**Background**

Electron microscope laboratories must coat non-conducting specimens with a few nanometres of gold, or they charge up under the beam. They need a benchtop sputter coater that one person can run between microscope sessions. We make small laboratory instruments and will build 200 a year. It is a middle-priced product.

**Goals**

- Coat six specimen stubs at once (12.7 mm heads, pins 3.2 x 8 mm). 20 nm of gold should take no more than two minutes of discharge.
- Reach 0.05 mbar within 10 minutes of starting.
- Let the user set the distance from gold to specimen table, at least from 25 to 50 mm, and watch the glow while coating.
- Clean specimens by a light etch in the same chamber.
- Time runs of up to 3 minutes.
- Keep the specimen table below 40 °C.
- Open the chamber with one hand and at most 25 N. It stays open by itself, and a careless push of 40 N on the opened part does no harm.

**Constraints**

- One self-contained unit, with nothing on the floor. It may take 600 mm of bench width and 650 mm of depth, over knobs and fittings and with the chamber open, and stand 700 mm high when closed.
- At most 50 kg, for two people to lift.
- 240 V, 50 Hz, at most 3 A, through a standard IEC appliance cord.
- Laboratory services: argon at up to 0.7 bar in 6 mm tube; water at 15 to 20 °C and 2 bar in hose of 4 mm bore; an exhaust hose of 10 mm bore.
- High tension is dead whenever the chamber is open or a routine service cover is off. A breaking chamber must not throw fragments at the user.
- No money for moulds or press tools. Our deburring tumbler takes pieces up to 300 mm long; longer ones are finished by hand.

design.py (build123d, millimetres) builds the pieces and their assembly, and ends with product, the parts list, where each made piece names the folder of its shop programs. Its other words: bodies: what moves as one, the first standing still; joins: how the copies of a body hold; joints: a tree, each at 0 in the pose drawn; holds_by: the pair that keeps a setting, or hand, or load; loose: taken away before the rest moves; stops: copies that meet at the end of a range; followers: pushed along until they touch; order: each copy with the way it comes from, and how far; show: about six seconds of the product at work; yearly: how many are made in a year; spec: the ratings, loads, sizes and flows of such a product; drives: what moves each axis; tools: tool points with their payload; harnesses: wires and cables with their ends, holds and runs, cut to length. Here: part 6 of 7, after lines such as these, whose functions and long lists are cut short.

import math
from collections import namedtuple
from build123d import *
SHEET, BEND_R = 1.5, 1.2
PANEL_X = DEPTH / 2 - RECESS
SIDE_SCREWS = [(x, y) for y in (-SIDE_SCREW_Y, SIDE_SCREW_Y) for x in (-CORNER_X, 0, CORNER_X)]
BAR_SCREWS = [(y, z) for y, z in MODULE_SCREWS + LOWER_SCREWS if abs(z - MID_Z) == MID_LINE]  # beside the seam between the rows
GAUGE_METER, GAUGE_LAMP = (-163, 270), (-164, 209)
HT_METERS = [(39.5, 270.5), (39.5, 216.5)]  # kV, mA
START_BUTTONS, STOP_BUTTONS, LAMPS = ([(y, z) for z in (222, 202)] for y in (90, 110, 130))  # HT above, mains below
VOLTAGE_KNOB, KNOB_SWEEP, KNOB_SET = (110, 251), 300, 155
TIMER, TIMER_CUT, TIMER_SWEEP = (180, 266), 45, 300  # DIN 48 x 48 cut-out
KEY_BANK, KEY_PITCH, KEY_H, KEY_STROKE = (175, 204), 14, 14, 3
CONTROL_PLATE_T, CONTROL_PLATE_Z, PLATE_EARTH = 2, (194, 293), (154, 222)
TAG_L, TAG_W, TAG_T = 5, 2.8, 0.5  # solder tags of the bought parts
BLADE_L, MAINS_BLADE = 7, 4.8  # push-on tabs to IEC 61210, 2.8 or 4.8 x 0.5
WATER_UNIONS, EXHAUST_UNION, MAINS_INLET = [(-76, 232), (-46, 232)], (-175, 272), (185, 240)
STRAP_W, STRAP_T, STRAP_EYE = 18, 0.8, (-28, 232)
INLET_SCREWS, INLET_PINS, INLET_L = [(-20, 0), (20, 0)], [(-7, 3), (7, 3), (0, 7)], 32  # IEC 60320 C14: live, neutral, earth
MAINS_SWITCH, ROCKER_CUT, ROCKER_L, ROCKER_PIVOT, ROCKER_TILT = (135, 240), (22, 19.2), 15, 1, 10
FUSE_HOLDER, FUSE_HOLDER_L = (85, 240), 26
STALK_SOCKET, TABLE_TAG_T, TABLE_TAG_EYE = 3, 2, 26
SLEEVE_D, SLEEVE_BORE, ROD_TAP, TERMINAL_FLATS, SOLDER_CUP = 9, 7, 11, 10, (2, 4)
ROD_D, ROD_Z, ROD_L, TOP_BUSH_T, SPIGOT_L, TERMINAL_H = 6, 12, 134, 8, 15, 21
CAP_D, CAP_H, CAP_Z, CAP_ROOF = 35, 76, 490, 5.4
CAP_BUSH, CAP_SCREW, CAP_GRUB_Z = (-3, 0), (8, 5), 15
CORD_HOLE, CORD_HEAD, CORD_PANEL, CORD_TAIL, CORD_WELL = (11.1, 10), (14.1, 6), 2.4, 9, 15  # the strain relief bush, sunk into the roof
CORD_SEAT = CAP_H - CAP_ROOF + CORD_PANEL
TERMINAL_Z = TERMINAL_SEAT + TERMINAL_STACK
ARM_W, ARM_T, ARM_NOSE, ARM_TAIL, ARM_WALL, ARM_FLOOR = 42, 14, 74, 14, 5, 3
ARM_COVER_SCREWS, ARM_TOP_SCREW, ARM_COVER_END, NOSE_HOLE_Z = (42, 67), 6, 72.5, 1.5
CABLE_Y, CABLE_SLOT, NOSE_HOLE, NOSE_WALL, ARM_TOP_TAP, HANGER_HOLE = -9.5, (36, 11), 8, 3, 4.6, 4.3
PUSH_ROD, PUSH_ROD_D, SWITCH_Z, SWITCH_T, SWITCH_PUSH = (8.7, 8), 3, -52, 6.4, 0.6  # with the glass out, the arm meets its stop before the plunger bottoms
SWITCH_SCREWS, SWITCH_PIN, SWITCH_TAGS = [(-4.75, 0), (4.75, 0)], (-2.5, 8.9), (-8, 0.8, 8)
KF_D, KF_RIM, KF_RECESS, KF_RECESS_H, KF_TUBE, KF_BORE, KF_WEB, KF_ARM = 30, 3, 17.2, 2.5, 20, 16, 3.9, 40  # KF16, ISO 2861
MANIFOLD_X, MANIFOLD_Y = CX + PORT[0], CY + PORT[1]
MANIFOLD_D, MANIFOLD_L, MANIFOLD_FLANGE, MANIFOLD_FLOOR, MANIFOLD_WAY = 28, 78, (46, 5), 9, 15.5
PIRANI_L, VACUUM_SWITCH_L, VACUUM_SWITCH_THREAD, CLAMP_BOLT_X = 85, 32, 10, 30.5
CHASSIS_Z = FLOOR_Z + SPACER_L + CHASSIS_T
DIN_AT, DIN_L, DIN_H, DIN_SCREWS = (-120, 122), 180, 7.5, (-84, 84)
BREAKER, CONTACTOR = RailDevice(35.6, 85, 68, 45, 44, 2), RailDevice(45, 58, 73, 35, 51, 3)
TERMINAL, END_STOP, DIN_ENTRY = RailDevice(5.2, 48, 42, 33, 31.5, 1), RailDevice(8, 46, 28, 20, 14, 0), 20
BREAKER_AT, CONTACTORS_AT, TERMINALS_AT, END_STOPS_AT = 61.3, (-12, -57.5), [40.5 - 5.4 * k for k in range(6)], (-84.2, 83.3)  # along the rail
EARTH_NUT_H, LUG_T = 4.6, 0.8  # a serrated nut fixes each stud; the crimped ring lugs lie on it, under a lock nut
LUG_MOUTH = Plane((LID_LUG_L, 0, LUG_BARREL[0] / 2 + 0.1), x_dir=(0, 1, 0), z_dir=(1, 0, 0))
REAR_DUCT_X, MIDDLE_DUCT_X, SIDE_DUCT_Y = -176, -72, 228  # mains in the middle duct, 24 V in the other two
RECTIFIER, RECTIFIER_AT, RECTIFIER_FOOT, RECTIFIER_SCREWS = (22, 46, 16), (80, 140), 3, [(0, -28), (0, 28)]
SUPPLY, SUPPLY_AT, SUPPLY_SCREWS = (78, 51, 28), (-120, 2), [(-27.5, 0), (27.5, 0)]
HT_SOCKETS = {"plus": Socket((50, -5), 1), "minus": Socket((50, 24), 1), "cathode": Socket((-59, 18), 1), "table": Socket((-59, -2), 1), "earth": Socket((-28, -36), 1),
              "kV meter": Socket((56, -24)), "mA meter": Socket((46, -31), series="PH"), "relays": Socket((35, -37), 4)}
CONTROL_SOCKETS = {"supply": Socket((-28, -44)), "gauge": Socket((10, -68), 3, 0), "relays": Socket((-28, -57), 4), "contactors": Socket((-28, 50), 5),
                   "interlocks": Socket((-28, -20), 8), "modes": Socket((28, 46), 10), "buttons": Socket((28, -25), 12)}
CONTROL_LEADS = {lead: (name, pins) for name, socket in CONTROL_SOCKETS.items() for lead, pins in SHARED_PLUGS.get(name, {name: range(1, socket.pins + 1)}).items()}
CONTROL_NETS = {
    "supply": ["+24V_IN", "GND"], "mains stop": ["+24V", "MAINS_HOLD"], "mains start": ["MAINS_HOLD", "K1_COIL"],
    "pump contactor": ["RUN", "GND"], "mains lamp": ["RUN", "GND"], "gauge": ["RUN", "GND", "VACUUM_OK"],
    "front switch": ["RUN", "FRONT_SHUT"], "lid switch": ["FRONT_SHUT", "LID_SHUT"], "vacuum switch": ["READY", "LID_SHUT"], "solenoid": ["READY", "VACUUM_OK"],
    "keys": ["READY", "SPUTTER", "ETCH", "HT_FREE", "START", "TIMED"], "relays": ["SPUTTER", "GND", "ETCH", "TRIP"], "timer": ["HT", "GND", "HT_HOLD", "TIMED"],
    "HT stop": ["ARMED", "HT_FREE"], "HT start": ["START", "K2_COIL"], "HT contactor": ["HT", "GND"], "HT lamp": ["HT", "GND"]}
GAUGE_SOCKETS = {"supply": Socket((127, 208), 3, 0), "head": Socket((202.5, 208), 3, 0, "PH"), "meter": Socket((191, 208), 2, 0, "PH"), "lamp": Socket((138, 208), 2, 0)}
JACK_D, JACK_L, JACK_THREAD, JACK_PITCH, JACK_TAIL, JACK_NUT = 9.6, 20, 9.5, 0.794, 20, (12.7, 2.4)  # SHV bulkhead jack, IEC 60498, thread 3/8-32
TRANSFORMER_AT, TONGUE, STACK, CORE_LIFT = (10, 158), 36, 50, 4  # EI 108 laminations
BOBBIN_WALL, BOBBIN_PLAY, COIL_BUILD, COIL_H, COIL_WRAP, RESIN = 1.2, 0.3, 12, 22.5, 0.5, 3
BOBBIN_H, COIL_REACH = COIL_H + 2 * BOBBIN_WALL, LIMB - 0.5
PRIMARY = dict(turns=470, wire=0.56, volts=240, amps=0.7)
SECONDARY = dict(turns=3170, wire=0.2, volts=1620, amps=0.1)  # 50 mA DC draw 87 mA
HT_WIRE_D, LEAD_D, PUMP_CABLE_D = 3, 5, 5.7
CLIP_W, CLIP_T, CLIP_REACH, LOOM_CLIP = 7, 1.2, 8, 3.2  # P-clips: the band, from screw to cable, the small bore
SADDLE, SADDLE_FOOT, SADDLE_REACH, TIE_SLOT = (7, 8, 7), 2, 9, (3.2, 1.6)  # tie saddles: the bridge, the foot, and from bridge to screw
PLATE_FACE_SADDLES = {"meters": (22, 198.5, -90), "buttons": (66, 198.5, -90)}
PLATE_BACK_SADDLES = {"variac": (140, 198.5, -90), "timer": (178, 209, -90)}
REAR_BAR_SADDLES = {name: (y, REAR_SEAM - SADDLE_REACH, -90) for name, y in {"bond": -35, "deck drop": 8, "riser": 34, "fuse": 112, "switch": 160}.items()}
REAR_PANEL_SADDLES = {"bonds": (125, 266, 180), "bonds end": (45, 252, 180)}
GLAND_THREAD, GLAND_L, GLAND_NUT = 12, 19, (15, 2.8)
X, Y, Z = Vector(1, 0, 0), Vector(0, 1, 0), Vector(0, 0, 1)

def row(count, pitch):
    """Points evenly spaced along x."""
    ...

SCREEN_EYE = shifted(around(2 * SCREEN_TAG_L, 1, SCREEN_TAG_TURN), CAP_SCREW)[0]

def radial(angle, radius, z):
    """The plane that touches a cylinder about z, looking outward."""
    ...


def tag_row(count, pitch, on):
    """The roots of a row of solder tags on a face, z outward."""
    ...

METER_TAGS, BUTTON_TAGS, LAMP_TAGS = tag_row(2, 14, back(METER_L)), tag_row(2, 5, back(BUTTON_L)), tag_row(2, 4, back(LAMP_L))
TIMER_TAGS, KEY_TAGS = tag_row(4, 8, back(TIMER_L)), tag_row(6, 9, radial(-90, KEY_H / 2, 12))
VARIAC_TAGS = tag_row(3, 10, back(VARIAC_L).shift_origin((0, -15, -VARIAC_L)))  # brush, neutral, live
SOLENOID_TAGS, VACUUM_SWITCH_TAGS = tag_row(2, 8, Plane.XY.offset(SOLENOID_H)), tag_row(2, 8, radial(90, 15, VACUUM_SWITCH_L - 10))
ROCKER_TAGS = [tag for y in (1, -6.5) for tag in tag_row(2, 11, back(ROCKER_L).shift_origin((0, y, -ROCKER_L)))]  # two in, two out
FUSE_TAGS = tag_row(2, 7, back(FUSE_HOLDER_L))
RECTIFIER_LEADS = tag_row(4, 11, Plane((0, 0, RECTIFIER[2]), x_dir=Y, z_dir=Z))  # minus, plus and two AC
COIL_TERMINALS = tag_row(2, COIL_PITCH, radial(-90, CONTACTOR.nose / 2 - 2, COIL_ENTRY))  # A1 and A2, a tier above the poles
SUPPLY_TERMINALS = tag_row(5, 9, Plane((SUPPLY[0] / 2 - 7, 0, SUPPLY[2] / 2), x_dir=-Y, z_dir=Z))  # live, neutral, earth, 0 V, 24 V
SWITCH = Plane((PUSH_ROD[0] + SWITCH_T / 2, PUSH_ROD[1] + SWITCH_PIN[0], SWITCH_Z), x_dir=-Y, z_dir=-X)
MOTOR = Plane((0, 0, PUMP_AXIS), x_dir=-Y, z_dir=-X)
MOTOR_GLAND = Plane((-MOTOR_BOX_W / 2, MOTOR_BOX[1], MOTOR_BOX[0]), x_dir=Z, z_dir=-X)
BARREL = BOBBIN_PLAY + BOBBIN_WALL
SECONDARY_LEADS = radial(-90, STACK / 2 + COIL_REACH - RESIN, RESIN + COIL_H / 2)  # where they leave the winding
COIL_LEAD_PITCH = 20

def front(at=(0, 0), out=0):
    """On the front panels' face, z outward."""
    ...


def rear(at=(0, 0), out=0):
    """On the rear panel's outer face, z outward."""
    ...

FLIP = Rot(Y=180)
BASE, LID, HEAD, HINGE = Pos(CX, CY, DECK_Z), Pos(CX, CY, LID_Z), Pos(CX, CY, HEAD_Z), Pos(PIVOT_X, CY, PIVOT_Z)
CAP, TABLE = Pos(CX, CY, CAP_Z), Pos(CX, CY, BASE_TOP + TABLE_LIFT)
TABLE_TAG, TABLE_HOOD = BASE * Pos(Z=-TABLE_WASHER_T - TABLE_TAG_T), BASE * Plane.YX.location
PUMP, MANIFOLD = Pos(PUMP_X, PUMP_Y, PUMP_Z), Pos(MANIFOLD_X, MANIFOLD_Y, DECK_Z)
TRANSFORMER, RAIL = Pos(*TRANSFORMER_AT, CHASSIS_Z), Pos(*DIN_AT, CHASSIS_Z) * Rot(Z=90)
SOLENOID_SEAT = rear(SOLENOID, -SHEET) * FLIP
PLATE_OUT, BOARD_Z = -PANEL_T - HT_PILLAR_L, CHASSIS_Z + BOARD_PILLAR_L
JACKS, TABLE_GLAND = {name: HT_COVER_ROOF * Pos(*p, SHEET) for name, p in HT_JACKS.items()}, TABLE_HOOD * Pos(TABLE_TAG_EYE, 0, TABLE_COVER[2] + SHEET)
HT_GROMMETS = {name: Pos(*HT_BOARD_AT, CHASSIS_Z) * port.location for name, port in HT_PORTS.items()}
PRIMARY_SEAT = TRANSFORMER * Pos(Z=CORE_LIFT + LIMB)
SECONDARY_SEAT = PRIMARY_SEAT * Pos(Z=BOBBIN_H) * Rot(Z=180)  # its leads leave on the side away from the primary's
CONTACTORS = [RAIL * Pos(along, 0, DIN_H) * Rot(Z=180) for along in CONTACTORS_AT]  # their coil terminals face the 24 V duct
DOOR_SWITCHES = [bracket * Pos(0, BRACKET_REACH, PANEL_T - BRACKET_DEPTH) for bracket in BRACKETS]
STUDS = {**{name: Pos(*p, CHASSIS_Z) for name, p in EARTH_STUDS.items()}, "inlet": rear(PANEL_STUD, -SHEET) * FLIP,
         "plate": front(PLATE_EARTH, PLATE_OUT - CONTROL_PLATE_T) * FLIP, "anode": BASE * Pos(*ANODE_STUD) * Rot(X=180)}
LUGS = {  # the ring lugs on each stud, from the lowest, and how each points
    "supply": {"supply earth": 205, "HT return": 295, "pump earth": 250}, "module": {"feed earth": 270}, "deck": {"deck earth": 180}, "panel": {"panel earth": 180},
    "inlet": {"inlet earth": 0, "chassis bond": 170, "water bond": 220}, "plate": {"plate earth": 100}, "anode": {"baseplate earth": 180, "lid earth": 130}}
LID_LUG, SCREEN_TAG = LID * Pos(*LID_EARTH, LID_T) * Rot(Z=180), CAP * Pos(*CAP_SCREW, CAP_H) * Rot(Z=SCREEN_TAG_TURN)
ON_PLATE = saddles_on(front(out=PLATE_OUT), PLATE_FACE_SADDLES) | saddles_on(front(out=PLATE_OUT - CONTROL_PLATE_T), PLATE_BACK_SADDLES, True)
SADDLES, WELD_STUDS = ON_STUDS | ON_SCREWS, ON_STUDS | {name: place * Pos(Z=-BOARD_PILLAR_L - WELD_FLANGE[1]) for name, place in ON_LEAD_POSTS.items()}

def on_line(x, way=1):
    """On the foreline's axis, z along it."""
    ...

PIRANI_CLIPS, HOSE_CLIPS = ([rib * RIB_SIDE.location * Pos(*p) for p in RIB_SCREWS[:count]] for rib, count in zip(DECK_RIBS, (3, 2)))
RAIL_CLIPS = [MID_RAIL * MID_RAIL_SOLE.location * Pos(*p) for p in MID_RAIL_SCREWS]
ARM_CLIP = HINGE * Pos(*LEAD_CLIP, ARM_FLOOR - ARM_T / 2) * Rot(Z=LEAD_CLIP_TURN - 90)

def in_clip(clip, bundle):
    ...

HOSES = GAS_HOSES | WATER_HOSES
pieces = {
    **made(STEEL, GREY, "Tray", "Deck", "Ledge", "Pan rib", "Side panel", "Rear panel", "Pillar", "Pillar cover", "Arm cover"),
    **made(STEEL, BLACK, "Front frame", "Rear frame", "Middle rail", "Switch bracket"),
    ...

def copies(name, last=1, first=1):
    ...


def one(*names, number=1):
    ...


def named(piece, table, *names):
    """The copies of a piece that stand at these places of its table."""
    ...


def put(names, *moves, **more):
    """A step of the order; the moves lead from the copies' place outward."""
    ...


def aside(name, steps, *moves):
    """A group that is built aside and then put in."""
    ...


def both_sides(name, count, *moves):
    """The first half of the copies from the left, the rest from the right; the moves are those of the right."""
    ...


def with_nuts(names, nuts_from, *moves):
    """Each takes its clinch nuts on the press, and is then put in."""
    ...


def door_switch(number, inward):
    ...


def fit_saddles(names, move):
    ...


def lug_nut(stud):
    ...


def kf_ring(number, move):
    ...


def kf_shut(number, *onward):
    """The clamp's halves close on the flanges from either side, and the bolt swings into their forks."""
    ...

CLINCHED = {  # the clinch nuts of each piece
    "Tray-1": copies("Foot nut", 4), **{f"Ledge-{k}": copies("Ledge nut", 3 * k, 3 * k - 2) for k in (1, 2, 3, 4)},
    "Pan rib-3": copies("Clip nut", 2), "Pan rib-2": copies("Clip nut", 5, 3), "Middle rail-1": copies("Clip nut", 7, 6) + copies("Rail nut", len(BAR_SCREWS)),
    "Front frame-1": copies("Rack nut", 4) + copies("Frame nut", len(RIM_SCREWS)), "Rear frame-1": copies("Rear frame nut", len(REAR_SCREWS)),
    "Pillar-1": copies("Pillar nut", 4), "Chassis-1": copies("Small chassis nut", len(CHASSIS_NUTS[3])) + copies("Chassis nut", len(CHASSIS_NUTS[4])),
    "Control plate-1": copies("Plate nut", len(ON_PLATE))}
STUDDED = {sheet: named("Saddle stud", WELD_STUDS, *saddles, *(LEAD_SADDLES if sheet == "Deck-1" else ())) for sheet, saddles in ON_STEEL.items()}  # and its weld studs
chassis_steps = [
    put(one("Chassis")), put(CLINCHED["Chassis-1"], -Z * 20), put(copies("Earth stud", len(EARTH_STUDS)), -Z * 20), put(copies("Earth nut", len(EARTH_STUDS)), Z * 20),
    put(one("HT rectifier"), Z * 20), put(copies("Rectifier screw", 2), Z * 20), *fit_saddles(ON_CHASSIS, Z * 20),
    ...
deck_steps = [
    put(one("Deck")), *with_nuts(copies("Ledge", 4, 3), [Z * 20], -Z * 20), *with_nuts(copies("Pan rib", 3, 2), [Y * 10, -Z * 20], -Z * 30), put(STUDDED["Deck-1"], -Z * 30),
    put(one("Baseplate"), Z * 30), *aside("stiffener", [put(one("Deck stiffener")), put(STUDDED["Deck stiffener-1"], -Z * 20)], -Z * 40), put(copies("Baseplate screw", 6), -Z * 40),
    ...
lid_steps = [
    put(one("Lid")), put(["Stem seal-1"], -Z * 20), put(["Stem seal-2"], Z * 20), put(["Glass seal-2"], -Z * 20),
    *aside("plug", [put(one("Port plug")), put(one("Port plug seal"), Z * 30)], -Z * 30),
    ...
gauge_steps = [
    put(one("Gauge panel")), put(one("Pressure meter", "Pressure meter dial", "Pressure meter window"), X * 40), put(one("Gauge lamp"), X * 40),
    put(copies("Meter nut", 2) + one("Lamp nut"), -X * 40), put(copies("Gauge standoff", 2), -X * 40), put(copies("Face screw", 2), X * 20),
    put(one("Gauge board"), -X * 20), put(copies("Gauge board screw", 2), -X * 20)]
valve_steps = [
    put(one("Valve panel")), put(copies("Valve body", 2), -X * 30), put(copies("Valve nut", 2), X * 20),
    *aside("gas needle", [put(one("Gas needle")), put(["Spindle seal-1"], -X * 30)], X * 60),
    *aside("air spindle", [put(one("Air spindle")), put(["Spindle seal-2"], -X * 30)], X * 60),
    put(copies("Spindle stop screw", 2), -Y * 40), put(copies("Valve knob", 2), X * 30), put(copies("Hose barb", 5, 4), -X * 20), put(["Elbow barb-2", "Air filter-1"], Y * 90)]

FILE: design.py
control_plate_steps = [
    put(one("Control plate")), put(named("Plate nut", ON_PLATE, *PLATE_FACE_SADDLES), -X * 20), put(named("Plate nut", ON_PLATE, *PLATE_BACK_SADDLES), X * 20),
    put(named("Earth stud", STUDS, "plate"), X * 30), put(named("Earth nut", STUDS, "plate"), -X * 30), *fit_saddles(PLATE_FACE_SADDLES, X * 30), *fit_saddles(PLATE_BACK_SADDLES, -X * 30),
    put(one("Variable transformer", "Voltage shaft"), -X * 80), put(one("Variable transformer nut"), X * 80),
    put(one("Mode switch", "White key") + copies("Black key", 3), X * 80), put(copies("Mode switch screw", 2), -X * 70), put(lug_nut("plate"), -X * 70)]
ht_steps = [
    put(one("HT panel")),
    *[put(one("HT meter", "HT meter dial", "HT meter window", number=k), X * 40) for k in (1, 2)], put(one("HT lamp", "Mains lamp"), X * 40),
    put(copies("Meter nut", 6, 3) + copies("Lamp nut", 3, 2), -X * 40),
    *[put(one(f"{kind} switch", f"{kind} button", number=k), -X * 50) for kind in ("Start", "Stop") for k in (1, 2)],
    put(copies("Start switch nut", 2) + copies("Stop switch nut", 2), X * 20),
    put(one("Timer", "Timer dial"), X * 90), put(one("Timer clip"), -X * 80),
    put(copies("Plate standoff", 4), -X * 80), put(copies("Face screw", 6, 3), X * 30),
    *aside("control plate", control_plate_steps, -X * 100), put(copies("Control plate screw", 4), -X * 70), put(one("Voltage knob"), X * 30)]
rear_steps = [
    put(one("Rear panel")), put(STUDDED["Rear panel-1"], X * 20), put(one("Gas union", "Exhaust union", "Mains inlet") + copies("Water union", 2), -X * 50),
    put(one("Bonding strap"), X * 40), put(one("Gas union nut", "Exhaust union nut") + copies("Water union nut", 2), X * 40), put(one("Gas union cap") + copies("Inlet screw", 2), -X * 50), put(copies("Inlet nut", 2), X * 40),
    put(named("Earth stud", STUDS, "inlet"), -X * 50), put(named("Earth nut", STUDS, "inlet"), X * 40), *fit_saddles(REAR_PANEL_SADDLES, X * 40),
    put(one("Mains switch", "Mains rocker"), -X * 70), put(one("Fuse holder"), -X * 80), put(one("Holder nut"), X * 40),
    *aside("solenoid", [put(one("Solenoid valve")), put(one("Restrictor"), Y * 20), put(["Elbow barb-3"], Y * 20), put(["Elbow barb-4"], -Y * 20)], X * 40), put(copies("Solenoid screw", 2), -X * 50),
    put(one("Argon supply hose"), in_place="threaded"), put(copies("Hose clamp", 2), in_place="threaded"), put(lug_nut("inlet"), X * 120)]
order = [
    put(one("Tray")), put(copies("Foot nut", 4), Z * 30), *with_nuts(copies("Ledge", 2), [-Z * 20], Z * 20), put(one("Pan rib"), Z * 30),
    put(copies("Foot", 4), -Z * 20), put(copies("Foot screw", 4), -Z * 40),
    *[put(one("Mount lower plate", "Mount rubber", "Mount upper plate", number=k), Z * 30) for k in (1, 2, 3, 4)],
    put(copies("Mount washer", 4), -Z * 40), put(copies("Mount screw", 4), -Z * 40),
    put(copies("Chassis standoff", 6), Z * 30), put(copies("Chassis screw", 6), -Z * 40),
    put(one("Pump", "Pump motor", "Pump rotor"), Z * 40), put(copies("Pump screw", 4), Z * 200),
    put(one("Drain cock", "Drain cock plug"), X * 60), put(one("Drain hose"), Y * 20, X * 60), put(one("Drain clamp"), in_place="threaded"), put(one("Hose plug"), Y * 20, X * 60),
    kf_ring(5, Z * 20), put(one("Mist filter"), Z * 30), *kf_shut(5, Z * 100), kf_ring(4, Z * 90),
    *aside("chassis", chassis_steps, Z * 300), put(copies("Chassis screw", 12, 7), Z * 300), put(lug_nut("supply"), Z * 300),
    put(["Side panel-1"], Z * 300), put(["Tray screw-2"], Z * 200, Y * 30, Z * 100),
    *aside("front frame", [put(one("Front frame")), put(CLINCHED["Front frame-1"], -X * 40), *door_switch(1, -X),
                           *aside("rail", [put(one("Middle rail")), put(copies("Rail nut", len(BAR_SCREWS)), -X * 20), put(copies("Clip nut", 7, 6), Z * 4, -X * 20)], -X * 40),
                           put(copies("Loom clip", 5, 4), -X * 40), put(copies("Clip screw", 7, 6), -Z * 12, -X * 40)], Y * 30, X * 60),

    *aside("rear frame", [put(one("Rear frame")), put(CLINCHED["Rear frame-1"], X * 40), put(STUDDED["Rear frame-1"], X * 40), *door_switch(2, X),
                          *fit_saddles(REAR_BAR_SADDLES, X * 60)], Y * 30, -X * 60),
    put(["Side panel-2"], Y * 40), put(["Tray screw-5"], Z * 200, -Y * 30, Z * 100),
    *[put([f"Tray screw-{k + 1}"], Z * 200, Vector(-x / 10, -y / 10), Z * 100) for k, (x, y) in enumerate(SIDE_SCREWS) if x],
    *aside("deck", deck_steps, Z * 130), *kf_shut(4, Y * 80, X * 160),
    *both_sides("Deck screw", 6, -Z * 40, -Y * 38, X * 450),
    put(["Glass seal-1"], Z * 160), put(one("Glass cylinder"), Z * 170), put(one("Implosion guard"), Z * 170),
    *aside("lid", lid_steps, Z * 130), put(copies("Friction washer", 2), Z * 100), put(one("Pivot pin"), -Y * 230), *both_sides("Pivot clip", 2, Y * 90),
    put(lug_nut("anode"), -Z * 45, -X * 160), put(one("Lead clip"), Z * 80), put(one("Lead clip screw"), Z * 80), put(one("Arm grommet"), X * 10, Z * 80),
    *aside("cap", [put(one("Terminal cap")), put(one("Screen tag"), Z * 20), put(one("Screen screw"), Z * 20)], Z * 80), put(one("Cap set screw"), Y * 90), put(one("Cord bush"), Z * 20),
    put(one("Arm cover"), Z * 90), *both_sides("Arm cover screw", 4, Y * 80), put(one("Arm top screw"), Z * 90),
    put(one("Pillar cover"), -X * 110), *both_sides("Pillar cover screw", 4, Y * 90), put(one("Spare shield ring"), Z * 100),
    *aside("rear panel", rear_steps, -X * 160), put(copies("Rear panel screw", 8), -X * 60), *aside("valve module", valve_steps, X * 90),
    put(one(*list(HOSES)[1:], "Exhaust hose"), in_place="threaded"), put(copies("Hose clamp", 12, 3) + copies("Exhaust clamp", 2), in_place="threaded"),
    *aside("gauge module", gauge_steps, X * 70), *aside("HT module", ht_steps, X * 130),
    put(copies("Module screw", 12), X * 40), put(copies("Rack ear", 2), X * 40), put(copies("Rack screw", 4), X * 40),
    put(lug_nut("deck") + lug_nut("panel"), Z * 30, -X * 60),
    put(one("Rear cover"), -X * 60), put(copies("Rear cover screw", 8), -X * 60),
    put(one("Lower panel"), X * 40), put(copies("Lower panel screw", 4), X * 40)]


# ================================================================ Wiring

def point(place, x=0, y=0, z=0):
    return list((place * Pos(x, y, z)).position)


def terminal(copy, by, place):
    """A wire's end; it leaves along the place's z, and its pins count along x."""
    return {"on": copy, "by": by, "at": point(place), "out": list(Plane(place).z_dir), "row": list(Plane(place).x_dir)}


def terminals(copy, by, place, roots, length=TAG_L):
    """A row of a unit's tags, tabs or clamps, numbered from the first."""
    first, last = (place * root * Pos(Z=length) for root in (roots[0], roots[-1]))
    span = last.position - first.position
    return terminal(copy, by, Pos(span / 2) * first) | {"row": list(span.normalized()), "pitch": round(span.length / (len(roots) - 1), 2)}


def headers(copy, name, sockets):
    return {f"{name} {socket}": {"board": copy, "ref": f"J{number}"} for number, socket in enumerate(sockets, 1)}


def clamps(name, copy, device, along, rear_side, front_side):
    """The clamps of a rail device, pole by pole from the right."""
    return {f"{name} {clamp}": terminal(copy, "ferrule", RAIL * Pos(along - x, side * (device.height / 2 - 2), DIN_H + DIN_ENTRY) * Rot(X=-90 * side))
            for side, names in ((1, rear_side), (-1, front_side)) for clamp, (x, _) in zip(names, row(device.poles, device.width / device.poles))}


def lug(copy, seat):
    return {"on": copy, "by": "ring M4", "at": point(seat), "out": list(Plane(seat).x_dir), "row": list(Plane(seat).z_dir)}


def inline(name, by, at, way, across, fed_from, feeds):
    """A latching plug pair where two sub-assemblies part. The shrouded sockets are on the side that feeds."""
    return {f"{name} {half}": {"by": by, "at": list(at), "out": list(way * sign), "row": list(across), "mates": f"{harness_name}.{name} {other}"}
            for half, other, sign, harness_name in (("socket", "plug", -1, feeds), ("plug", "socket", 1, fed_from))}


def clipped(copy, clip, bundle, way=1):
    return {"by": copy, "at": list(in_clip(clip, bundle)), "along": list(Plane(clip).y_dir * way)}


def tied(saddle, bundle):
    place = SADDLES[saddle]
    return {"tie": named("Tie saddle", SADDLES, saddle)[0], "at": point(place, SADDLE_REACH, 0, SADDLE[2] + bundle / 2), "along": list(Plane(place).x_dir)}


def breakout(at, along):
    return {"at": list(at), "along": list(Vector(along).normalized())}


def pivot(x, y, z):
    return point(HINGE, x, y, z)


ENTRY_Z, DUCT_Z = CHASSIS_Z + DIN_H + DIN_ENTRY, CHASSIS_Z + 9  # the rail's clamps, and a bundle in a duct
SUPPLY_SEAT, RECTIFIER_SEAT, VARIAC_SEAT = Pos(*SUPPLY_AT, CHASSIS_Z), Pos(*RECTIFIER_AT, CHASSIS_Z), front(VOLTAGE_KNOB, PLATE_OUT - CONTROL_PLATE_T)
PRIMARY_LEADS = tag_row(2, COIL_LEAD_PITCH, radial(-90, STACK / 2 + BARREL + COIL_BUILD + COIL_WRAP, BOBBIN_H / 2))
LID_SWITCH_TAGS = [Pos(x, -7.1, SWITCH_T / 2) for x in SWITCH_TAGS[:2]]  # common and normally open
PANEL_PARTS = {"HT start": ("Start switch-1", START_BUTTONS[0], BUTTON_TAGS), "mains start": ("Start switch-2", START_BUTTONS[1], BUTTON_TAGS),
               "HT stop": ("Stop switch-1", STOP_BUTTONS[0], BUTTON_TAGS), "mains stop": ("Stop switch-2", STOP_BUTTONS[1], BUTTON_TAGS),
               "HT lamp": ("HT lamp-1", LAMPS[0], LAMP_TAGS), "mains lamp": ("Mains lamp-1", LAMPS[1], LAMP_TAGS)}
SHV = "SHV, the high-voltage BNC"  # 5 kV, with recessed contacts

ENDS = {
    **headers("Control board-1", "control", CONTROL_SOCKETS), **headers("HT board-1", "HT board", HT_SOCKETS), **headers("Gauge board-1", "gauge", GAUGE_SOCKETS),
    **clamps("breaker", "Breaker-1", BREAKER, BREAKER_AT, "13", "24"),
    **{name: end for k, along in enumerate(CONTACTORS_AT, 1) for name, end in clamps(f"K{k}", f"Contactor-{k}", CONTACTOR, along, "135", "246").items()},
    **{name: end for k, along in enumerate(TERMINALS_AT, 1) for name, end in clamps(f"X{k}", f"Rail terminal-{k}", TERMINAL, along, ["rear"], ["front"]).items()},
    **{f"K{k} coil": terminals(f"Contactor-{k}", "ferrule", place, COIL_TERMINALS, 0) for k, place in enumerate(CONTACTORS, 1)},
    **{f"supply {name}": terminal("Power supply-1", "ferrule", SUPPLY_SEAT * root * Pos(Z=TAG_L)) for name, root in zip(("L", "N", "PE"), SUPPLY_TERMINALS)},
    "supply 24 V": terminals("Power supply-1", "ferrule", SUPPLY_SEAT, SUPPLY_TERMINALS[:2:-1]),
    **{name: lug(copy, STUDS[stud] * Pos(Z=EARTH_NUT_H + k * LUG_T) * Rot(Z=turn))
       for stud, copy in zip(STUDS, copies("Earth stud", len(STUDS) - 1) + one("Anode stud")) for k, (name, turn) in enumerate(LUGS[stud].items())},
    **{f"inlet {name}": terminal("Mains inlet-1", "spade 6.3", rear(MAINS_INLET) * Pos(*p, -INLET_L) * FLIP) for name, p in zip(("L", "N", "PE"), INLET_PINS)},
    **{f"switch {name}": terminal("Mains switch-1", "spade 4.8", rear(MAINS_SWITCH) * root * Pos(Z=BLADE_L)) for name, root in zip("LN", ROCKER_TAGS)},
    "switch out": terminals("Mains switch-1", "spade 4.8", rear(MAINS_SWITCH), ROCKER_TAGS[2:], BLADE_L),
    "fuse": terminals("Fuse holder-1", "spade 4.8", rear(FUSE_HOLDER), FUSE_TAGS, BLADE_L),
    "strap": terminal("Bonding strap-1", "solder", rear(STRAP_EYE, -SHEET - STRAP_T) * FLIP),
    "motor": terminal("Pump motor-1", "lead", PUMP * MOTOR.location * MOTOR_GLAND.offset(GLAND_L).location),
    "pump cores": {"by": "strip", **breakout((MIDDLE_DUCT_X, 85, DUCT_Z - 1), Y)},
    "variac": terminals("Variable transformer-1", "solder", VARIAC_SEAT, VARIAC_TAGS),
    **{f"primary {name}": terminal("Primary winding-1", "lead", PRIMARY_SEAT * root) for name, root in zip("LN", PRIMARY_LEADS)},
    **{f"secondary {name}": terminal("Secondary winding-1", "lead", SECONDARY_SEAT * root) for name, root in zip("AB", tag_row(2, COIL_LEAD_PITCH, SECONDARY_LEADS))},
    **{f"bridge {name}": terminal("HT rectifier-1", "solder", RECTIFIER_SEAT * root * Pos(Z=TAG_L)) for name, root in zip(("minus", "plus", "B", "A"), RECTIFIER_LEADS)},
    **{f"{name} post": terminal(f"HT jack-{k}", "solder", place * Pos(1.2, 0, 2 - JACK_TAIL) * Rot(Y=90)) for k, (name, place) in enumerate(JACKS.items(), 1)},
    **{f"{name} SHV plug": terminal(f"HT jack-{k}", SHV, place * Pos(Z=JACK_L)) | {"keyed": "by colour: the cathode's lead and jack are black, the table's red"}
       for k, (name, place) in enumerate(JACKS.items(), 1)},
    "table": terminal("Table tag-1", "solder", TABLE_TAG * Pos(Y=TABLE_TAG_EYE) * FLIP),
    "lead cores": {"by": "strip", "body": "cathode", **breakout(point(CAP, *CAP_BUSH, CORD_SEAT - CORD_TAIL), -Z)},
    "cathode": terminal("Terminal nut-1", "solder", HEAD * Pos(-SOLDER_CUP[0] / 2, 0, TERMINAL_Z + TERMINAL_H) * Rot(Y=-28)),
    "screen": terminal("Screen tag-1", "solder", CAP * Pos(*SCREEN_EYE, CAP_H) * FLIP),
    "lid": terminal("Lid earth screw-1", "ring M3", LID_LUG * LUG_MOUTH.location) | {"drawn": "Lid earth tag-1"},
    "lid switch": terminals("Lid switch terminals-1", "solder", HINGE * SWITCH.location, LID_SWITCH_TAGS, 1.6),
    "vacuum switch": terminals("Vacuum switch-1", "spade 2.8", MANIFOLD * Pos(Z=-MANIFOLD_L) * FLIP, VACUUM_SWITCH_TAGS, BLADE_L),
    **{name: terminals(f"Door switch-{k}", "spade 2.8", place, BUTTON_TAGS, BLADE_L) for k, (name, place) in enumerate(zip(("front switch", "rear switch"), DOOR_SWITCHES), 1)},
    "solenoid": terminals("Solenoid valve-1", "spade 2.8", SOLENOID_SEAT, SOLENOID_TAGS, BLADE_L),
    **{name: terminals(copy, "solder", front(at), roots) for name, (copy, at, roots) in PANEL_PARTS.items()},
    **{name: terminals(f"HT meter-{k}", "solder", front(at), METER_TAGS) for k, (name, at) in enumerate(zip(("kV meter", "mA meter"), HT_METERS), 1)},
    "timer": terminals("Timer-1", "solder", front(TIMER), TIMER_TAGS),
    "keys": terminals("Mode switch-1", "solder", front(KEY_BANK, PLATE_OUT), KEY_TAGS),
    "pressure meter": terminals("Pressure meter-1", "solder", front(GAUGE_METER), METER_TAGS),
    "vacuum lamp": terminals("Gauge lamp-1", "solder", front(GAUGE_LAMP), LAMP_TAGS),
    "Pirani": terminal("Pirani head-1", "RJ45", on_line(MANIFOLD_X - KF_ARM - KF_WEB - PIRANI_L, -1)),
    **inline("feed", "Mini-Fit 2x2", (100, 100, 135), X, Y, "Chassis mains", "Variable transformer"),
    **inline("meter", "JST SM 4", (168, 10, 105), Z, Y, "Meter tail", "Meters"),
    **inline("deck", "JST SM 4", (-192, 14, 120), Z, Y, "Control loom", "Deck"),
}
TIED_BUNDLES = {  # across each, on its saddle
    "pump": PUMP_CABLE_D, "supply": 3.1, "side": 6.4, "feed": 6.2, "meter tail": 3.4, "feed post": 6.2, "board post": 6.8, "relay post": 3.4,
    "secondary post": HT_WIRE_D, "bridge post": 2 * HT_WIRE_D, "meters": 3.4, "buttons": 5.8, "variac": 6.2, "timer": 3.4,
    "bond": 3, "deck drop": 5.2, "riser": 3.7, "fuse": 4.7, "switch": 4.7, "bonds": 5.3, "bonds end": 5.3,
    "deck": 5.2, "Pirani": LOOM_CLIP, "stiffener": 5.2, "lead": LEAD_D, "pillar": 7.2, "lid switch": 3.1}
HOLDS = {
    **{f"{saddle} tie": tied(saddle, bundle) for saddle, bundle in TIED_BUNDLES.items()},
    **{f"clip {k}": clipped(f"Loom clip-{k}", place, LOOM_CLIP) for k, place in enumerate(PIRANI_CLIPS + RAIL_CLIPS, 1)},
    "arm clip": clipped("Lead clip-1", ARM_CLIP, LEAD_D),
    "nose grommet": {"by": "Arm grommet-1", **breakout(pivot(ARM_NOSE - NOSE_WALL / 2, 0, NOSE_HOLE_Z), (1, 0, 0.15))},
    "cap bush": {"by": "Cord bush-1", **breakout(point(CAP, *CAP_BUSH, CORD_SEAT), -Z)},
    "table gland": {"by": "Cable gland-1", **breakout(point(TABLE_GLAND, z=GLAND_L - 4), -Z)},
    "rear fork": breakout((REAR_DUCT_X, 36, DUCT_Z), Y), "K2 fork": breakout((REAR_DUCT_X, 85, DUCT_Z), Y), "K1 fork": breakout((REAR_DUCT_X, 130, DUCT_Z), Y),
    "board fork": breakout((112, 125, 97), -Y), "meter fork": breakout(point(HT_GROMMETS["meters"], z=-7), X),
    "lamp fork": breakout((180, 116, 212), -Y), "stop fork": breakout((180, 96, 212), -Y), "start fork": breakout((181, 78, 212), -Y),
    "key fork": breakout((170, 172, 150), -Z),
    "earth fork": breakout((-126, -50, 292), (0.4, 0.9, 0)), "sleeve end": breakout(pivot(97, -15, 32), (-0.3, -0.3, 0.9)),
}


def run(start, length, *way, **how):
    """From an end or hold, over its free length and the points where the fitter leads it, to the next."""
    return {"via": [start, length, *[stop if isinstance(stop, str) else list(stop) for stop in way]], **how}


def dressed(*via, **how):
    return run(*via, dressed=True, **how)


def through(grommet):
    """Into the HT cover."""
    return [point(HT_GROMMETS[grommet], z=z) for z in (5, -6)]


def abreast(end, x, z=ENTRY_Z):
    return x, ENDS[end]["at"][1], z


def link(start, length, x, end):
    """A loop from one clamp of the rail to another on the same side."""
    return dressed(start, length, abreast(start, x), abreast(end, x), end)


def ducted(*via):
    return dressed(*via, **{"in": "Wiring duct-2"})


def wires(nets, start, end, size, colours, amps, first=1, last=1):
    """Pin for pin, counted on from the pins first and last."""
    return [[net, f"{start}.{first + k}", f"{end}.{last + k}", f"{size} {colour}", amps] for k, (net, colour) in enumerate(zip(nets, colours.split()))]


def mains(net, start, end, amps):
    return wires([net], start, end, "0.75 mm2", "blue" if net[0] == "N" else "brown" if net[0] == "L" else "black", amps)[0]


def earth(start, end, size="0.75 mm2", net="PE"):
    return [net, f"{start}.1", f"{end}.1", f"{size} green-yellow"]


def control_lead(lead, size, colours, amps, end=None):
    """From its pins in a plug of the control board to the part."""
    socket, pins = CONTROL_LEADS[lead]
    return wires(CONTROL_NETS[lead], f"control {socket}", end or lead, size, colours, amps, pins[0])


def cable(kind, across, start, end, *cores):
    return {"kind": kind, "d": across, "from": start, "to": end, "cores": [[net, str(pin), str(pin), colour, amps] for pin, (net, colour, amps) in enumerate(cores, 1)]}


def ht_wire(net, start, end):
    return cable("red 1x0.5 silicone HT wire 10 kV", HT_WIRE_D, start, end, (net, "red", SECONDARY["amps"]))


def harness(name, after, runs, single=(), cables=(), at_steps=None):
    """at_steps: the ends and holds that are fitted at another step than the rest."""
    stops = [stop for way in runs for stop in way["via"] if isinstance(stop, str)]
    step = {stop: {"after": copy} for copy, names in (at_steps or {}).items() for stop in names}
    ends, holds = ({stop: table[stop] | step.get(stop, {}) for stop in stops if stop in table} for table in (ENDS, HOLDS))
    return {"name": name, "after": after, "ends": ends, "holds": holds, "runs": runs, "wires": list(single), "cables": list(cables)}


# Supplies and loads
# - 240 V 50 Hz, 2.3 A at most: inlet with fuse T 3.15 A, two-pole switch, breaker, terminals X1 with X3 (neutral) and X2 with X4 (live). These feed the 24 V supply and contactor K1.
# - Pump motor, 240 V 1.3 A: two poles of K1.
# - HT, 0 to 2 kV DC at 20 mA, 50 mA at most: K1's third pole, K2, variable transformer, its brush, X5, rear fuse (0.8 A), X6, primary; secondary, bridge, HT board, two SHV jacks;
#   from there screened leads to the cathode and to the table's tag. The ballast holds a short to 0.3 A; over 60 mA the trip drops K2.
# - Earth: inlet, the rear panel's stud, and from it the water unions and the chassis. The chassis's studs earth pump, 24 V supply, HT return, control plate and baseplate; the baseplate's stud the lid.
#   The cathode lead's screen earths cap, stem and shield; panels and covers are earthed by their screws, on bare seats.
# - 24 V DC, 1.1 A: power supply to the control board. It feeds both contactor coils (0.1 A each), the gas solenoid (0.1 A),
#   the timer, the lamps, the HT board's two relays and the gauge board, which serves Pirani head, meter and lamp.
# - Inputs of the control board: start and stop buttons, mode keys; timer, lid switch, both door switches, vacuum switch and the gauge's set point, each of which drops K2.
# - Argon, 0.7 bar: rear union, solenoid valve, restrictor, needle valve, baseplate. Air: filter, air valve, baseplate. Water, 0.5 l/min: rear union, table, rear union.
PUMP_AMPS, HT_AMPS, SUPPLY_AMPS, CONTROL_AMPS, CHAIN_AMPS, COIL_AMPS, SIGNAL_AMPS = 1.3, PRIMARY["amps"], 0.3, 0.7, 0.4, 0.1, 0.05
MAINS_AMPS = PUMP_AMPS + HT_AMPS + SUPPLY_AMPS
HT_LEAD, GAUGE_CABLE = "1x0.5 screened silicone cable 10 kV", "3x0.14 LiYY cable"
METER_NETS = {"kV meter": (["RETURN", "KV"], "white violet", 1), "mA meter": (["MA", "EARTH"], "orange grey", 3)}  # plus first; colours; first pin of the plug pair

chassis_harnesses = [
    harness("HT unit", "Wire grommet-5", [
        run("secondary A", 122, (45, 213, 98), (72, 194, 92), "bridge A"),
        run("secondary B", 106, (36, 227, 99), "secondary post tie"), run("secondary post tie", 84, (90, 164, 95), "bridge B"),
        run("bridge minus", 62, "bridge post tie"), run("bridge plus", 74, (86, 120, 96), "bridge post tie"),
        run("bridge post tie", 98, (98, 62, 88), *through("minus"), "HT board minus"), run("bridge post tie", 124, (99, 40, 92), *through("plus"), "HT board plus"),
        run("HT board cathode", 104, (-42, 54, 71), (-20, 66, 78), (-16, 49, 82), "cathode post"),  # long enough to be soldered under the raised cover
        run("HT board table", 85, (-38, 26, 70), (-18, 18, 78), (-30, 4, 82), "table post")],
        cables=[ht_wire("AC_A", "secondary A", "bridge A"), ht_wire("AC_B", "secondary B", "bridge B"), ht_wire("HT_RAW", "bridge minus", "HT board minus"),
                ht_wire("RETURN", "bridge plus", "HT board plus"), *[ht_wire(name.upper(), f"HT board {name}", f"{name} post") for name in JACKS]],
        at_steps={"Post screw-1": ["HT board minus", "HT board plus", "HT board cathode", "HT board table", "cathode post", "table post"]}),
    harness("Relays", "Post screw-1", [
        run("control relays", 60, (108, 52, 88), "relay post tie"), run("relay post tie", 110, (110, -6, 87), *through("relays"), "HT board relays", cover="twisted")],
        wires(["SPUTTER", "GND>COIL_0V", "ETCH", "TRIP"], "control relays", "HT board relays", "AWG24", "orange black violet white", SIGNAL_AMPS)),
    harness("Meter tail", "Post screw-1", [
        run("HT board kV meter", 23, "meter fork"), run("HT board mA meter", 32, "meter fork"),
        run("meter fork", 72, through("meters")[0], "meter tail tie", cover="twisted"), run("meter tail tie", 70, "meter socket", cover="twisted")],
        [wire for name, (nets, colours, pin) in METER_NETS.items() for wire in wires(nets, f"HT board {name}", "meter socket", "AWG24", colours, SIGNAL_AMPS, last=pin)]),

    harness("Chassis mains", "Post screw-1", [
        link("breaker 2", 88, -60, "X4 front"), link("breaker 4", 52, -66, "X3 front"),
        link("X4 rear", 37, -160, "K1 1"), link("X3 rear", 63, -163, "K1 3"), link("X2 rear", 89, -166, "K1 5"), link("X1 rear", 131, -169, "K2 3"),
        *[ducted(start, length, abreast(start, -75.5), abreast(start, -76, z), abreast(end, -76, z), abreast(end, -74, 72), abreast(end, -88, 72), end)
          for start, length, z, end in (("X2 front", 197, 52, "supply L"), ("X1 front", 220, 48, "supply N"))],
        ducted("supply earth", 239, (-74, 190, 44), (-75.5, 160, 44), abreast("supply PE", -76.5, 44), abreast("supply PE", -74, 72), abreast("supply PE", -88, 72), "supply PE"),
        ducted("HT return", 314, (-47, 176.5, 44), (-67.5, 163, 44), (-67.3, 0, 44), (-72, -8, 68), (-74, -8, 82), (-18, -8, 82), "HT board earth"),
        dressed("K1 6", 214, abreast("K1 6", -82), abreast("K1 6", -82, 54), (-82, 30.6, 54), (-160, 30.6, 54), abreast("K2 1", -160, 52), abreast("K2 1", -160), "K2 1"),
        dressed("K2 2", 76, abreast("K2 2", -74), (-66, 92, 66), (-50, 98, 49), "feed tie"),
        dressed("K2 4", 90, abreast("K2 4", -70, 64), (-69, 88, 63), (-58, 93, 62), (-48, 97, 49), "feed tie"),
        dressed("X5 front", 106, abreast("X5 front", -58), (-58, 101, 50), "feed tie"),
        dressed("feed earth", 65, (-54, 101, 46), "feed tie"),
        run("feed tie", 90, "feed post tie", cover="sleeve"), run("feed post tie", 65, "feed socket", cover="sleeve"),
        dressed("primary L", 118, (0, 111, 73), (-62, 111, 73), abreast("X6 front", -62), "X6 front", cover="sleeve"),
        dressed("primary N", 153, (20, 107, 73), (-72, 105, 76), abreast("K2 4", -72, 67.5), "K2 4", cover="sleeve")],  # a twin ferrule in K2
        [mains("L", "breaker 2", "X4 front", MAINS_AMPS), mains("N", "breaker 4", "X3 front", MAINS_AMPS),
         mains("L", "X2 front", "supply L", SUPPLY_AMPS), mains("N", "X1 front", "supply N", SUPPLY_AMPS),
         mains("L", "X4 rear", "K1 1", PUMP_AMPS), mains("N", "X3 rear", "K1 3", PUMP_AMPS),
         *[mains(*wire, HT_AMPS) for wire in (("L", "X2 rear", "K1 5"), ("N", "X1 rear", "K2 3"), ("L_RUN", "K1 6", "K2 1"), ("PRIMARY", "X6 front", "primary L"), ("N_HT", "K2 4", "primary N"))],
         *[wires([net], start, "feed socket", "0.75 mm2", colour, HT_AMPS, last=pin)[0] for pin, (net, start, colour) in enumerate(
             (("BRUSH", "X5 front", "black"), ("N_HT", "K2 4", "blue"), ("L_HT", "K2 2", "brown"), ("PE", "feed earth", "green-yellow")), 1)],
         earth("supply earth", "supply PE"), earth("HT return", "HT board earth", "0.75 mm2 silicone", "PE>EARTH")]),
    harness("Control loom", "Wire grommet-5", [
        run("supply 24 V", 75, (-90, -22, 76), (-102, -31, 58), "supply tie", cover="twisted"),
        run("supply tie", 105, (-158, -27, 50), (-164, 5, 49), "rear fork", cover="twisted"),
        run("deck socket", 80, (-182, 15, 65), "rear fork", cover="ties"),
        run("solenoid", 140, (-143, 4, 266), (-185, 32, 232), "riser tie", cover="twisted"),
        run("rear switch", 130, (-144, 2, 182), (-182, 28, 216), "riser tie", cover="twisted"),
        dressed("riser tie", 159, (-204, 34, 170), (-182, 24, 75), (-178, 22, DUCT_Z), "rear fork", cover="ties"),
        run("rear fork", 49, "K2 fork", **{"in": "Wiring duct-1"}), run("K2 fork", 45, "K1 fork", **{"in": "Wiring duct-1"}),
        *[dressed(f"K{k} coil", 112, abreast(f"K{k} coil", -178, 108), abreast(f"K{k} coil", -178, DUCT_Z + 5), f"K{k} fork") for k in (1, 2)],
        dressed("K1 fork", 329, (REAR_DUCT_X, SIDE_DUCT_Y, DUCT_Z), "side tie", cover="ties", **{"in": "Wiring duct-3"}),
        run("side tie", 105, (100, 230, 65), "board post tie", cover="ties"),
        run("front switch", 70, (130, 222, 118), "board post tie", cover="twisted"),
        run("board post tie", 60, "control contactors"), run("board post tie", 76, "board fork", cover="ties"),
        run("board fork", 52, "control interlocks"), run("board fork", 74, (110, 88, 97), "control supply", cover="twisted")],
        [*control_lead("supply", "AWG22", "red black", CONTROL_AMPS, "supply 24 V"), *control_lead("solenoid", "AWG22", "orange grey", COIL_AMPS),
         *control_lead("pump contactor", "AWG22", "pink black", COIL_AMPS, "K1 coil"), *control_lead("HT contactor", "AWG22", "violet black", COIL_AMPS, "K2 coil"),
         *control_lead("front switch", "AWG22", "pink white", CHAIN_AMPS), *control_lead("vacuum switch", "AWG22", "orange violet", CHAIN_AMPS, "deck socket"),
         ["FRONT_SHUT", "control interlocks.3", "rear switch.1", "AWG22 white", CHAIN_AMPS], ["REAR_SHUT", "rear switch.2", "deck socket.3", "AWG22 grey", CHAIN_AMPS],
         ["LID_SHUT", "control interlocks.4", "deck socket.4", "AWG22 violet", CHAIN_AMPS]],
        at_steps={"@rear frame": ["front switch", "rear switch", "riser tie"], "Rear panel screw-1": ["solenoid", "deck socket"]}),
    harness("Pump", "Chassis screw-7", [  # its bow lets the pump rock on its mounts; the earth core is the longest
        run("motor", 190, (-92, -70, 165), (-76, -66, 80), "pump tie"), run("pump tie", 107, "pump cores", **{"in": "Wiring duct-2"}),
        *[ducted("pump cores", length, abreast(end, MIDDLE_DUCT_X, z), abreast(end, MIDDLE_DUCT_X), end) for length, z, end in ((69, 47, "K1 2"), (53, 50, "K1 4"))],
        ducted("pump cores", 107, (-71.5, 166, 45), "pump earth")],
        [mains("L_PUMP", "pump cores", "K1 2", PUMP_AMPS), ["N_PUMP", "pump cores.2", "K1 4.1", "0.75 mm2 blue", PUMP_AMPS], ["PE", "pump cores.3", "pump earth.1", "0.75 mm2 green-yellow"]],
        [cable("3G0.75 oil-resistant cable", PUMP_CABLE_D, "motor", "pump cores", ("L_PUMP", "brown", PUMP_AMPS), ("N_PUMP", "blue", PUMP_AMPS), ("PE", "green-yellow", 0))])]

deck_harnesses = [
    harness("Table lead", "Gland nut-1", [run("table", 57.5, "table gland"), run("table gland", 135, (-22, -28, 214), "table SHV plug")],
            cables=[cable(f"red {HT_LEAD}", LEAD_D, "table SHV plug", "table", ("TABLE", "white", SIGNAL_AMPS))],  # its screen ends in the plug's shell and in the gland
            at_steps={"Elbow-1": ["table"], "Table cover screw-1": ["table gland"], "Deck screw-1": ["table SHV plug"]}),
    harness("Deck", "Deck bush-1", [
        dressed("lid switch", 49, pivot(1.5, 9, -59), pivot(1.5, 12, -84), pivot(5.5, 12, -92), "lid switch tie"),
        run("lid switch tie", 130, pivot(0, 3.3, -147), pivot(0, 3.3, -162), (-112, -72, 306), (-98, -60, 310), "stiffener tie", cover="twisted"),
        run("vacuum switch", 140, (-58, -82, 245), (-85, -64, 300), "stiffener tie", cover="twisted"), run("baseplate earth", 37, "stiffener tie"),
        run("stiffener tie", 57, "deck tie"), run("deck tie", 148, (-180, 7, 290), (-194, 8, 235), "deck drop tie", cover="ties"),
        run("deck drop tie", 65, "deck plug"), dressed("deck drop tie", 160, (-204, 6, 170), abreast("deck earth", -204, 130), abreast("deck earth", -204, 46), "deck earth")],
        [*wires(CONTROL_NETS["vacuum switch"], "deck plug", "vacuum switch", "AWG22", "orange violet", CHAIN_AMPS),
         *wires(["REAR_SHUT", "LID_SHUT"], "deck plug", "lid switch", "AWG22", "grey violet", CHAIN_AMPS, 3), earth("deck earth", "baseplate earth", "1.5 mm2")],
        at_steps={"Deck screw-1": ["deck drop tie", "deck earth"], "Rear panel screw-1": ["deck plug"]}),
    harness("Pirani", "Deck bush-1", [
        run("Pirani", 88, (-208, -140, 278), (-188, -158, 296), "Pirani tie"), run("Pirani tie", 82, "clip 1"),
        run("clip 1", 90.5, "clip 2"), run("clip 2", 90.5, "clip 3"), run("clip 3", 170, (138, -220, 285), (140, -212, 224), "gauge head")],  # slack to draw the gauge panel out
        cables=[cable(GAUGE_CABLE, LOOM_CLIP, "gauge head", "Pirani", ("+24V", "brown", SIGNAL_AMPS), ("GND", "white", SIGNAL_AMPS), ("HEAD", "green", 0))],
        at_steps={"Hose clamp-3": ["gauge head"]}),
    # The HT lead is threaded upward, bare end first, and the earth wire downward. Both hang in a bow in the pillar, which the open lid draws nearly straight.
    # Sleeve and cap are slid on before the core is soldered; nose grommet and cord bush are split, and close round the lead afterwards.
    harness("Lid", "Pivot clip-2", [
        run("cathode SHV plug", 190, (-58, 40, 255), "lead tie"), run("lead tie", 55, "earth fork"), run("lid earth", 85, (-86, -72, 304), (-102, -40, 292), "earth fork"),
        run("earth fork", 92.5, pivot(-1, -1, -160), pivot(-1, -1, -147), "pillar tie"),
        run("pillar tie", 161.5, pivot(-6, -10, -70), pivot(-11, -13, -30), pivot(2, -11, -6), "arm clip"),
        run("pillar tie", 152, pivot(-4, 2, -70), pivot(-9, 2, -30), pivot(2, -5, -5), "lid", cover="sleeve"),
        # A stiff black sleeve, shrunk on in this curve, guards the lead under the loose ring
        run("arm clip", 32.4, "nose grommet"), run("nose grommet", 50, pivot(95, -5, 14), "sleeve end", cover="shrink"),
        run("sleeve end", 150, pivot(78, -28, 89), pivot(96, -11.5, 114), "cap bush"),
        run("cap bush", CORD_TAIL, "lead cores"), run("lead cores", 7.2, "cathode"),
        dressed("lead cores", 29, point(CAP, *CAP_BUSH, CAP_H - 18), point(CAP, *SCREEN_EYE, CAP_H - 18), "screen")],
        [["CATHODE", "lead cores.1", "cathode.1", "0.5 mm2 white silicone 10 kV", SIGNAL_AMPS], ["SCREEN", "lead cores.2", "screen.1", "0.5 mm2 black silicone"],
         earth("lid earth", "lid", "0.75 mm2 silicone")],
        [cable(f"black {HT_LEAD}", LEAD_D, "cathode SHV plug", "lead cores", ("CATHODE", "white", SIGNAL_AMPS), ("SCREEN", "black", 0))],
        at_steps={"Lid earth screw-1": ["lid"], "Cap set screw-1": ["screen"]})]

panel_harnesses = [
    harness("Rear panel", "Hose clamp-1", [
        dressed("inlet L", 88, abreast("inlet L", -156, 243), abreast("switch L", -156, 246), "switch L"),
        dressed("inlet N", 75, abreast("inlet N", -161, 242), abreast("switch N", -161, 241), "switch N"),
        run("inlet PE", 95, (-162, 196, 258), (-185, 212, 275), "inlet earth"),  # the longest of the three
        run("switch out", 75, (-172, 142, 224), (-196, 157, 212), "switch tie"), run("fuse", 85, (-164, 94, 230), (-194, 109, 214), "fuse tie"),
        run("switch tie", 145, (-180, 188, 85), "breaker 1", cover="sleeve"), run("switch tie", 145, (-180, 172, 85), "breaker 3", cover="sleeve"),  # they cross the 24 V duct
        *[dressed("fuse tie", length, (-200, 114, 170), abreast(end, -155, 125), abreast(end, -155), end, cover="sleeve") for length, end in ((155, "X5 rear"), (153, "X6 rear"))],
        run("chassis bond", 53, "bonds tie"), run("water bond", 54, "bonds tie"), run("bonds tie", 82, (-203, 85, 259), "bonds end tie"),
        run("bonds end tie", 88, (-208, 5, 244), (-200, -20, 235), "strap"), run("bonds end tie", 130, (-205, 5, 250), (-196, -26, 230), "bond tie"),
        dressed("bond tie", 159, (-204, -35, 170), abreast("panel earth", -204, 130), abreast("panel earth", -204, 46), "panel earth")],
        [mains("L_IN", "inlet L", "switch L", MAINS_AMPS), mains("N_IN", "inlet N", "switch N", MAINS_AMPS),
         mains("L_ON", "switch out", "breaker 1", MAINS_AMPS), ["N_ON", "switch out.2", "breaker 3.1", "0.75 mm2 blue", MAINS_AMPS],
         mains("BRUSH", "fuse", "X5 rear", HT_AMPS), ["PRIMARY", "fuse.2", "X6 rear.1", "0.75 mm2 black", HT_AMPS],
         earth("inlet PE", "inlet earth", "1.5 mm2"), earth("chassis bond", "panel earth", "1.5 mm2"), earth("water bond", "strap")],
        at_steps={"Rear panel screw-1": ["switch tie", "fuse tie", "bond tie", "breaker 1", "breaker 3", "X5 rear", "X6 rear", "panel earth"]}),
    harness("Gauge panel", "Gauge board screw-1", [
        run("gauge meter", 95, (163, -184, 222), (168, -168, 262), "pressure meter", cover="twisted"),
        dressed("gauge lamp", 113, (168, -138, 208), (171, -138, 218), (171, -146, 252), (189, -156, 252), (189, -164, 209), "vacuum lamp", cover="twisted")],
        [*wires(["METER", "ZERO"], "gauge meter", "pressure meter", "AWG24", "orange grey", SIGNAL_AMPS), *wires(["+24V", "LAMP"], "gauge lamp", "vacuum lamp", "AWG24", "red white", SIGNAL_AMPS)],
        at_steps={"Lamp nut-1": ["vacuum lamp", "pressure meter"]}),
    harness("Gauge supply", "Module screw-1", [
        run("gauge supply", 128, (160, -115, 209), (176, -104, 212), (193, -104, 211), (197, -104, 196), (197, -103, 170), "clip 4"),
        run("clip 4", 85.5, (197, -42, 156), "clip 5"), run("clip 5", 140, (180, 36, 140), "control gauge")],
        cables=[cable(GAUGE_CABLE, LOOM_CLIP, "control gauge", "gauge supply", ("RUN>+24V_IN", "brown", COIL_AMPS), ("GND", "white", 2 * COIL_AMPS), ("VACUUM_OK", "green", COIL_AMPS))],
        at_steps={"Gauge board screw-1": ["gauge supply"]}),
    harness("Buttons", "Timer clip-1", [
        *[run(f"{row_name} {part}", length, f"{part} fork") for row_name in ("HT", "mains") for part, length in (("start", 19), ("stop", 21), ("lamp", 25))],
        run("lamp fork", 21, "stop fork"), run("stop fork", 19, "start fork"), run("start fork", 20, "buttons tie"), run("buttons tie", 145, (178, 84, 130), "control buttons", cover="ties")],
        [wire for name, colours in zip(PANEL_PARTS, ("violet white", "pink grey", "orange white", "red pink", "violet black", "pink black")) for wire in control_lead(name, "AWG24", colours, SIGNAL_AMPS)],
        at_steps={"Control plate screw-1": ["buttons tie"], "Module screw-1": ["control buttons"]}),
    harness("Meters", "Timer clip-1", [
        run("kV meter", 81, (182, 30, 255), (182, 21, 225), "meters tie", cover="twisted"), run("mA meter", 30, "meters tie"), run("meters tie", 90, "meter plug", cover="twisted")],
        [wire for name, (nets, colours, pin) in METER_NETS.items() for wire in wires(nets, "meter plug", name, "AWG24", colours, SIGNAL_AMPS, pin)],
        at_steps={"Control plate screw-1": ["meters tie"], "Module screw-1": ["meter plug"]}),
    harness("Timer and keys", "Control plate screw-1", [
        run("timer", 80, (134, 180, 252), (152, 178, 230), "timer tie"), run("timer tie", 62, "key fork"), run("keys", 50, "key fork"), run("key fork", 90, "control modes", cover="ties")],
        [*control_lead("timer", "AWG24", "violet black white grey", SIGNAL_AMPS), *control_lead("keys", "AWG24", "red orange violet white pink grey", COIL_AMPS)],
        at_steps={"Module screw-1": ["control modes"]}),
    harness("Variable transformer", "Mode switch screw-1", [
        run("variac", 115, (98, 120, 224), (118, 144, 211), (150, 143, 214), "variac tie"), run("plate earth", 65, (156, 157, 238), (152, 149, 222), "variac tie"),
        run("variac tie", 110, (152, 118, 150), "feed plug", cover="sleeve")],
        [*wires(["BRUSH", "N_HT", "L_HT"], "feed plug", "variac", "0.75 mm2", "black blue brown", HT_AMPS), ["PE", "feed plug.4", "plate earth.1", "0.75 mm2 green-yellow"]],
        at_steps={"Module screw-1": ["feed plug"]})]
harnesses = chassis_harnesses + deck_harnesses + panel_harnesses

CHAMBER_WALLS = one("Glass cylinder", "Baseplate", "Lid", "Manifold")
KF_PAIRS = [("Pirani head-1", "Weld stub-1"), ("Weld stub-2", "Bellows hose-1"), ("Bellows hose-1", "Elbow-1"), ("Elbow-1", "Pump-1"), ("Pump-1", "Mist filter-1")]
HOSE_ENDS = [("Gas union-1", "Elbow barb-4"), ("Elbow barb-3", "Elbow barb-2"), ("Hose barb-4", "Elbow barb-1"), ("Hose barb-5", "Hose barb-3"),
             ("Water union-1", "Hose barb-1"), ("Hose barb-2", "Water union-2"), ("Mist filter-1", "Exhaust union-1")]
BUTTONS = {"HT start": "Start button-1", "mains start": "Start button-2", "HT stop": "Stop button-1", "mains stop": "Stop button-2",
           "sputter key": "White key-1", "etch key": "Black key-1", "manual key": "Black key-2", "timed key": "Black key-3"}


def mouth(tip):
    """A point in a fitting's bore."""
    return list((tip * Pos(Z=-8)).position)


def control(name, kind, at, travel, **more):
    """A joint on the front; positive is inward, or clockwise."""
    return {"name": name, "type": kind, "on": "cabinet", "moves": name, "at": [PANEL_X, *at], "axis": [-1, 0, 0], "range": travel, **more}


product = {
    "name": "Benchtop DC sputter coater",
    "yearly": 200,
    "pieces": pieces,
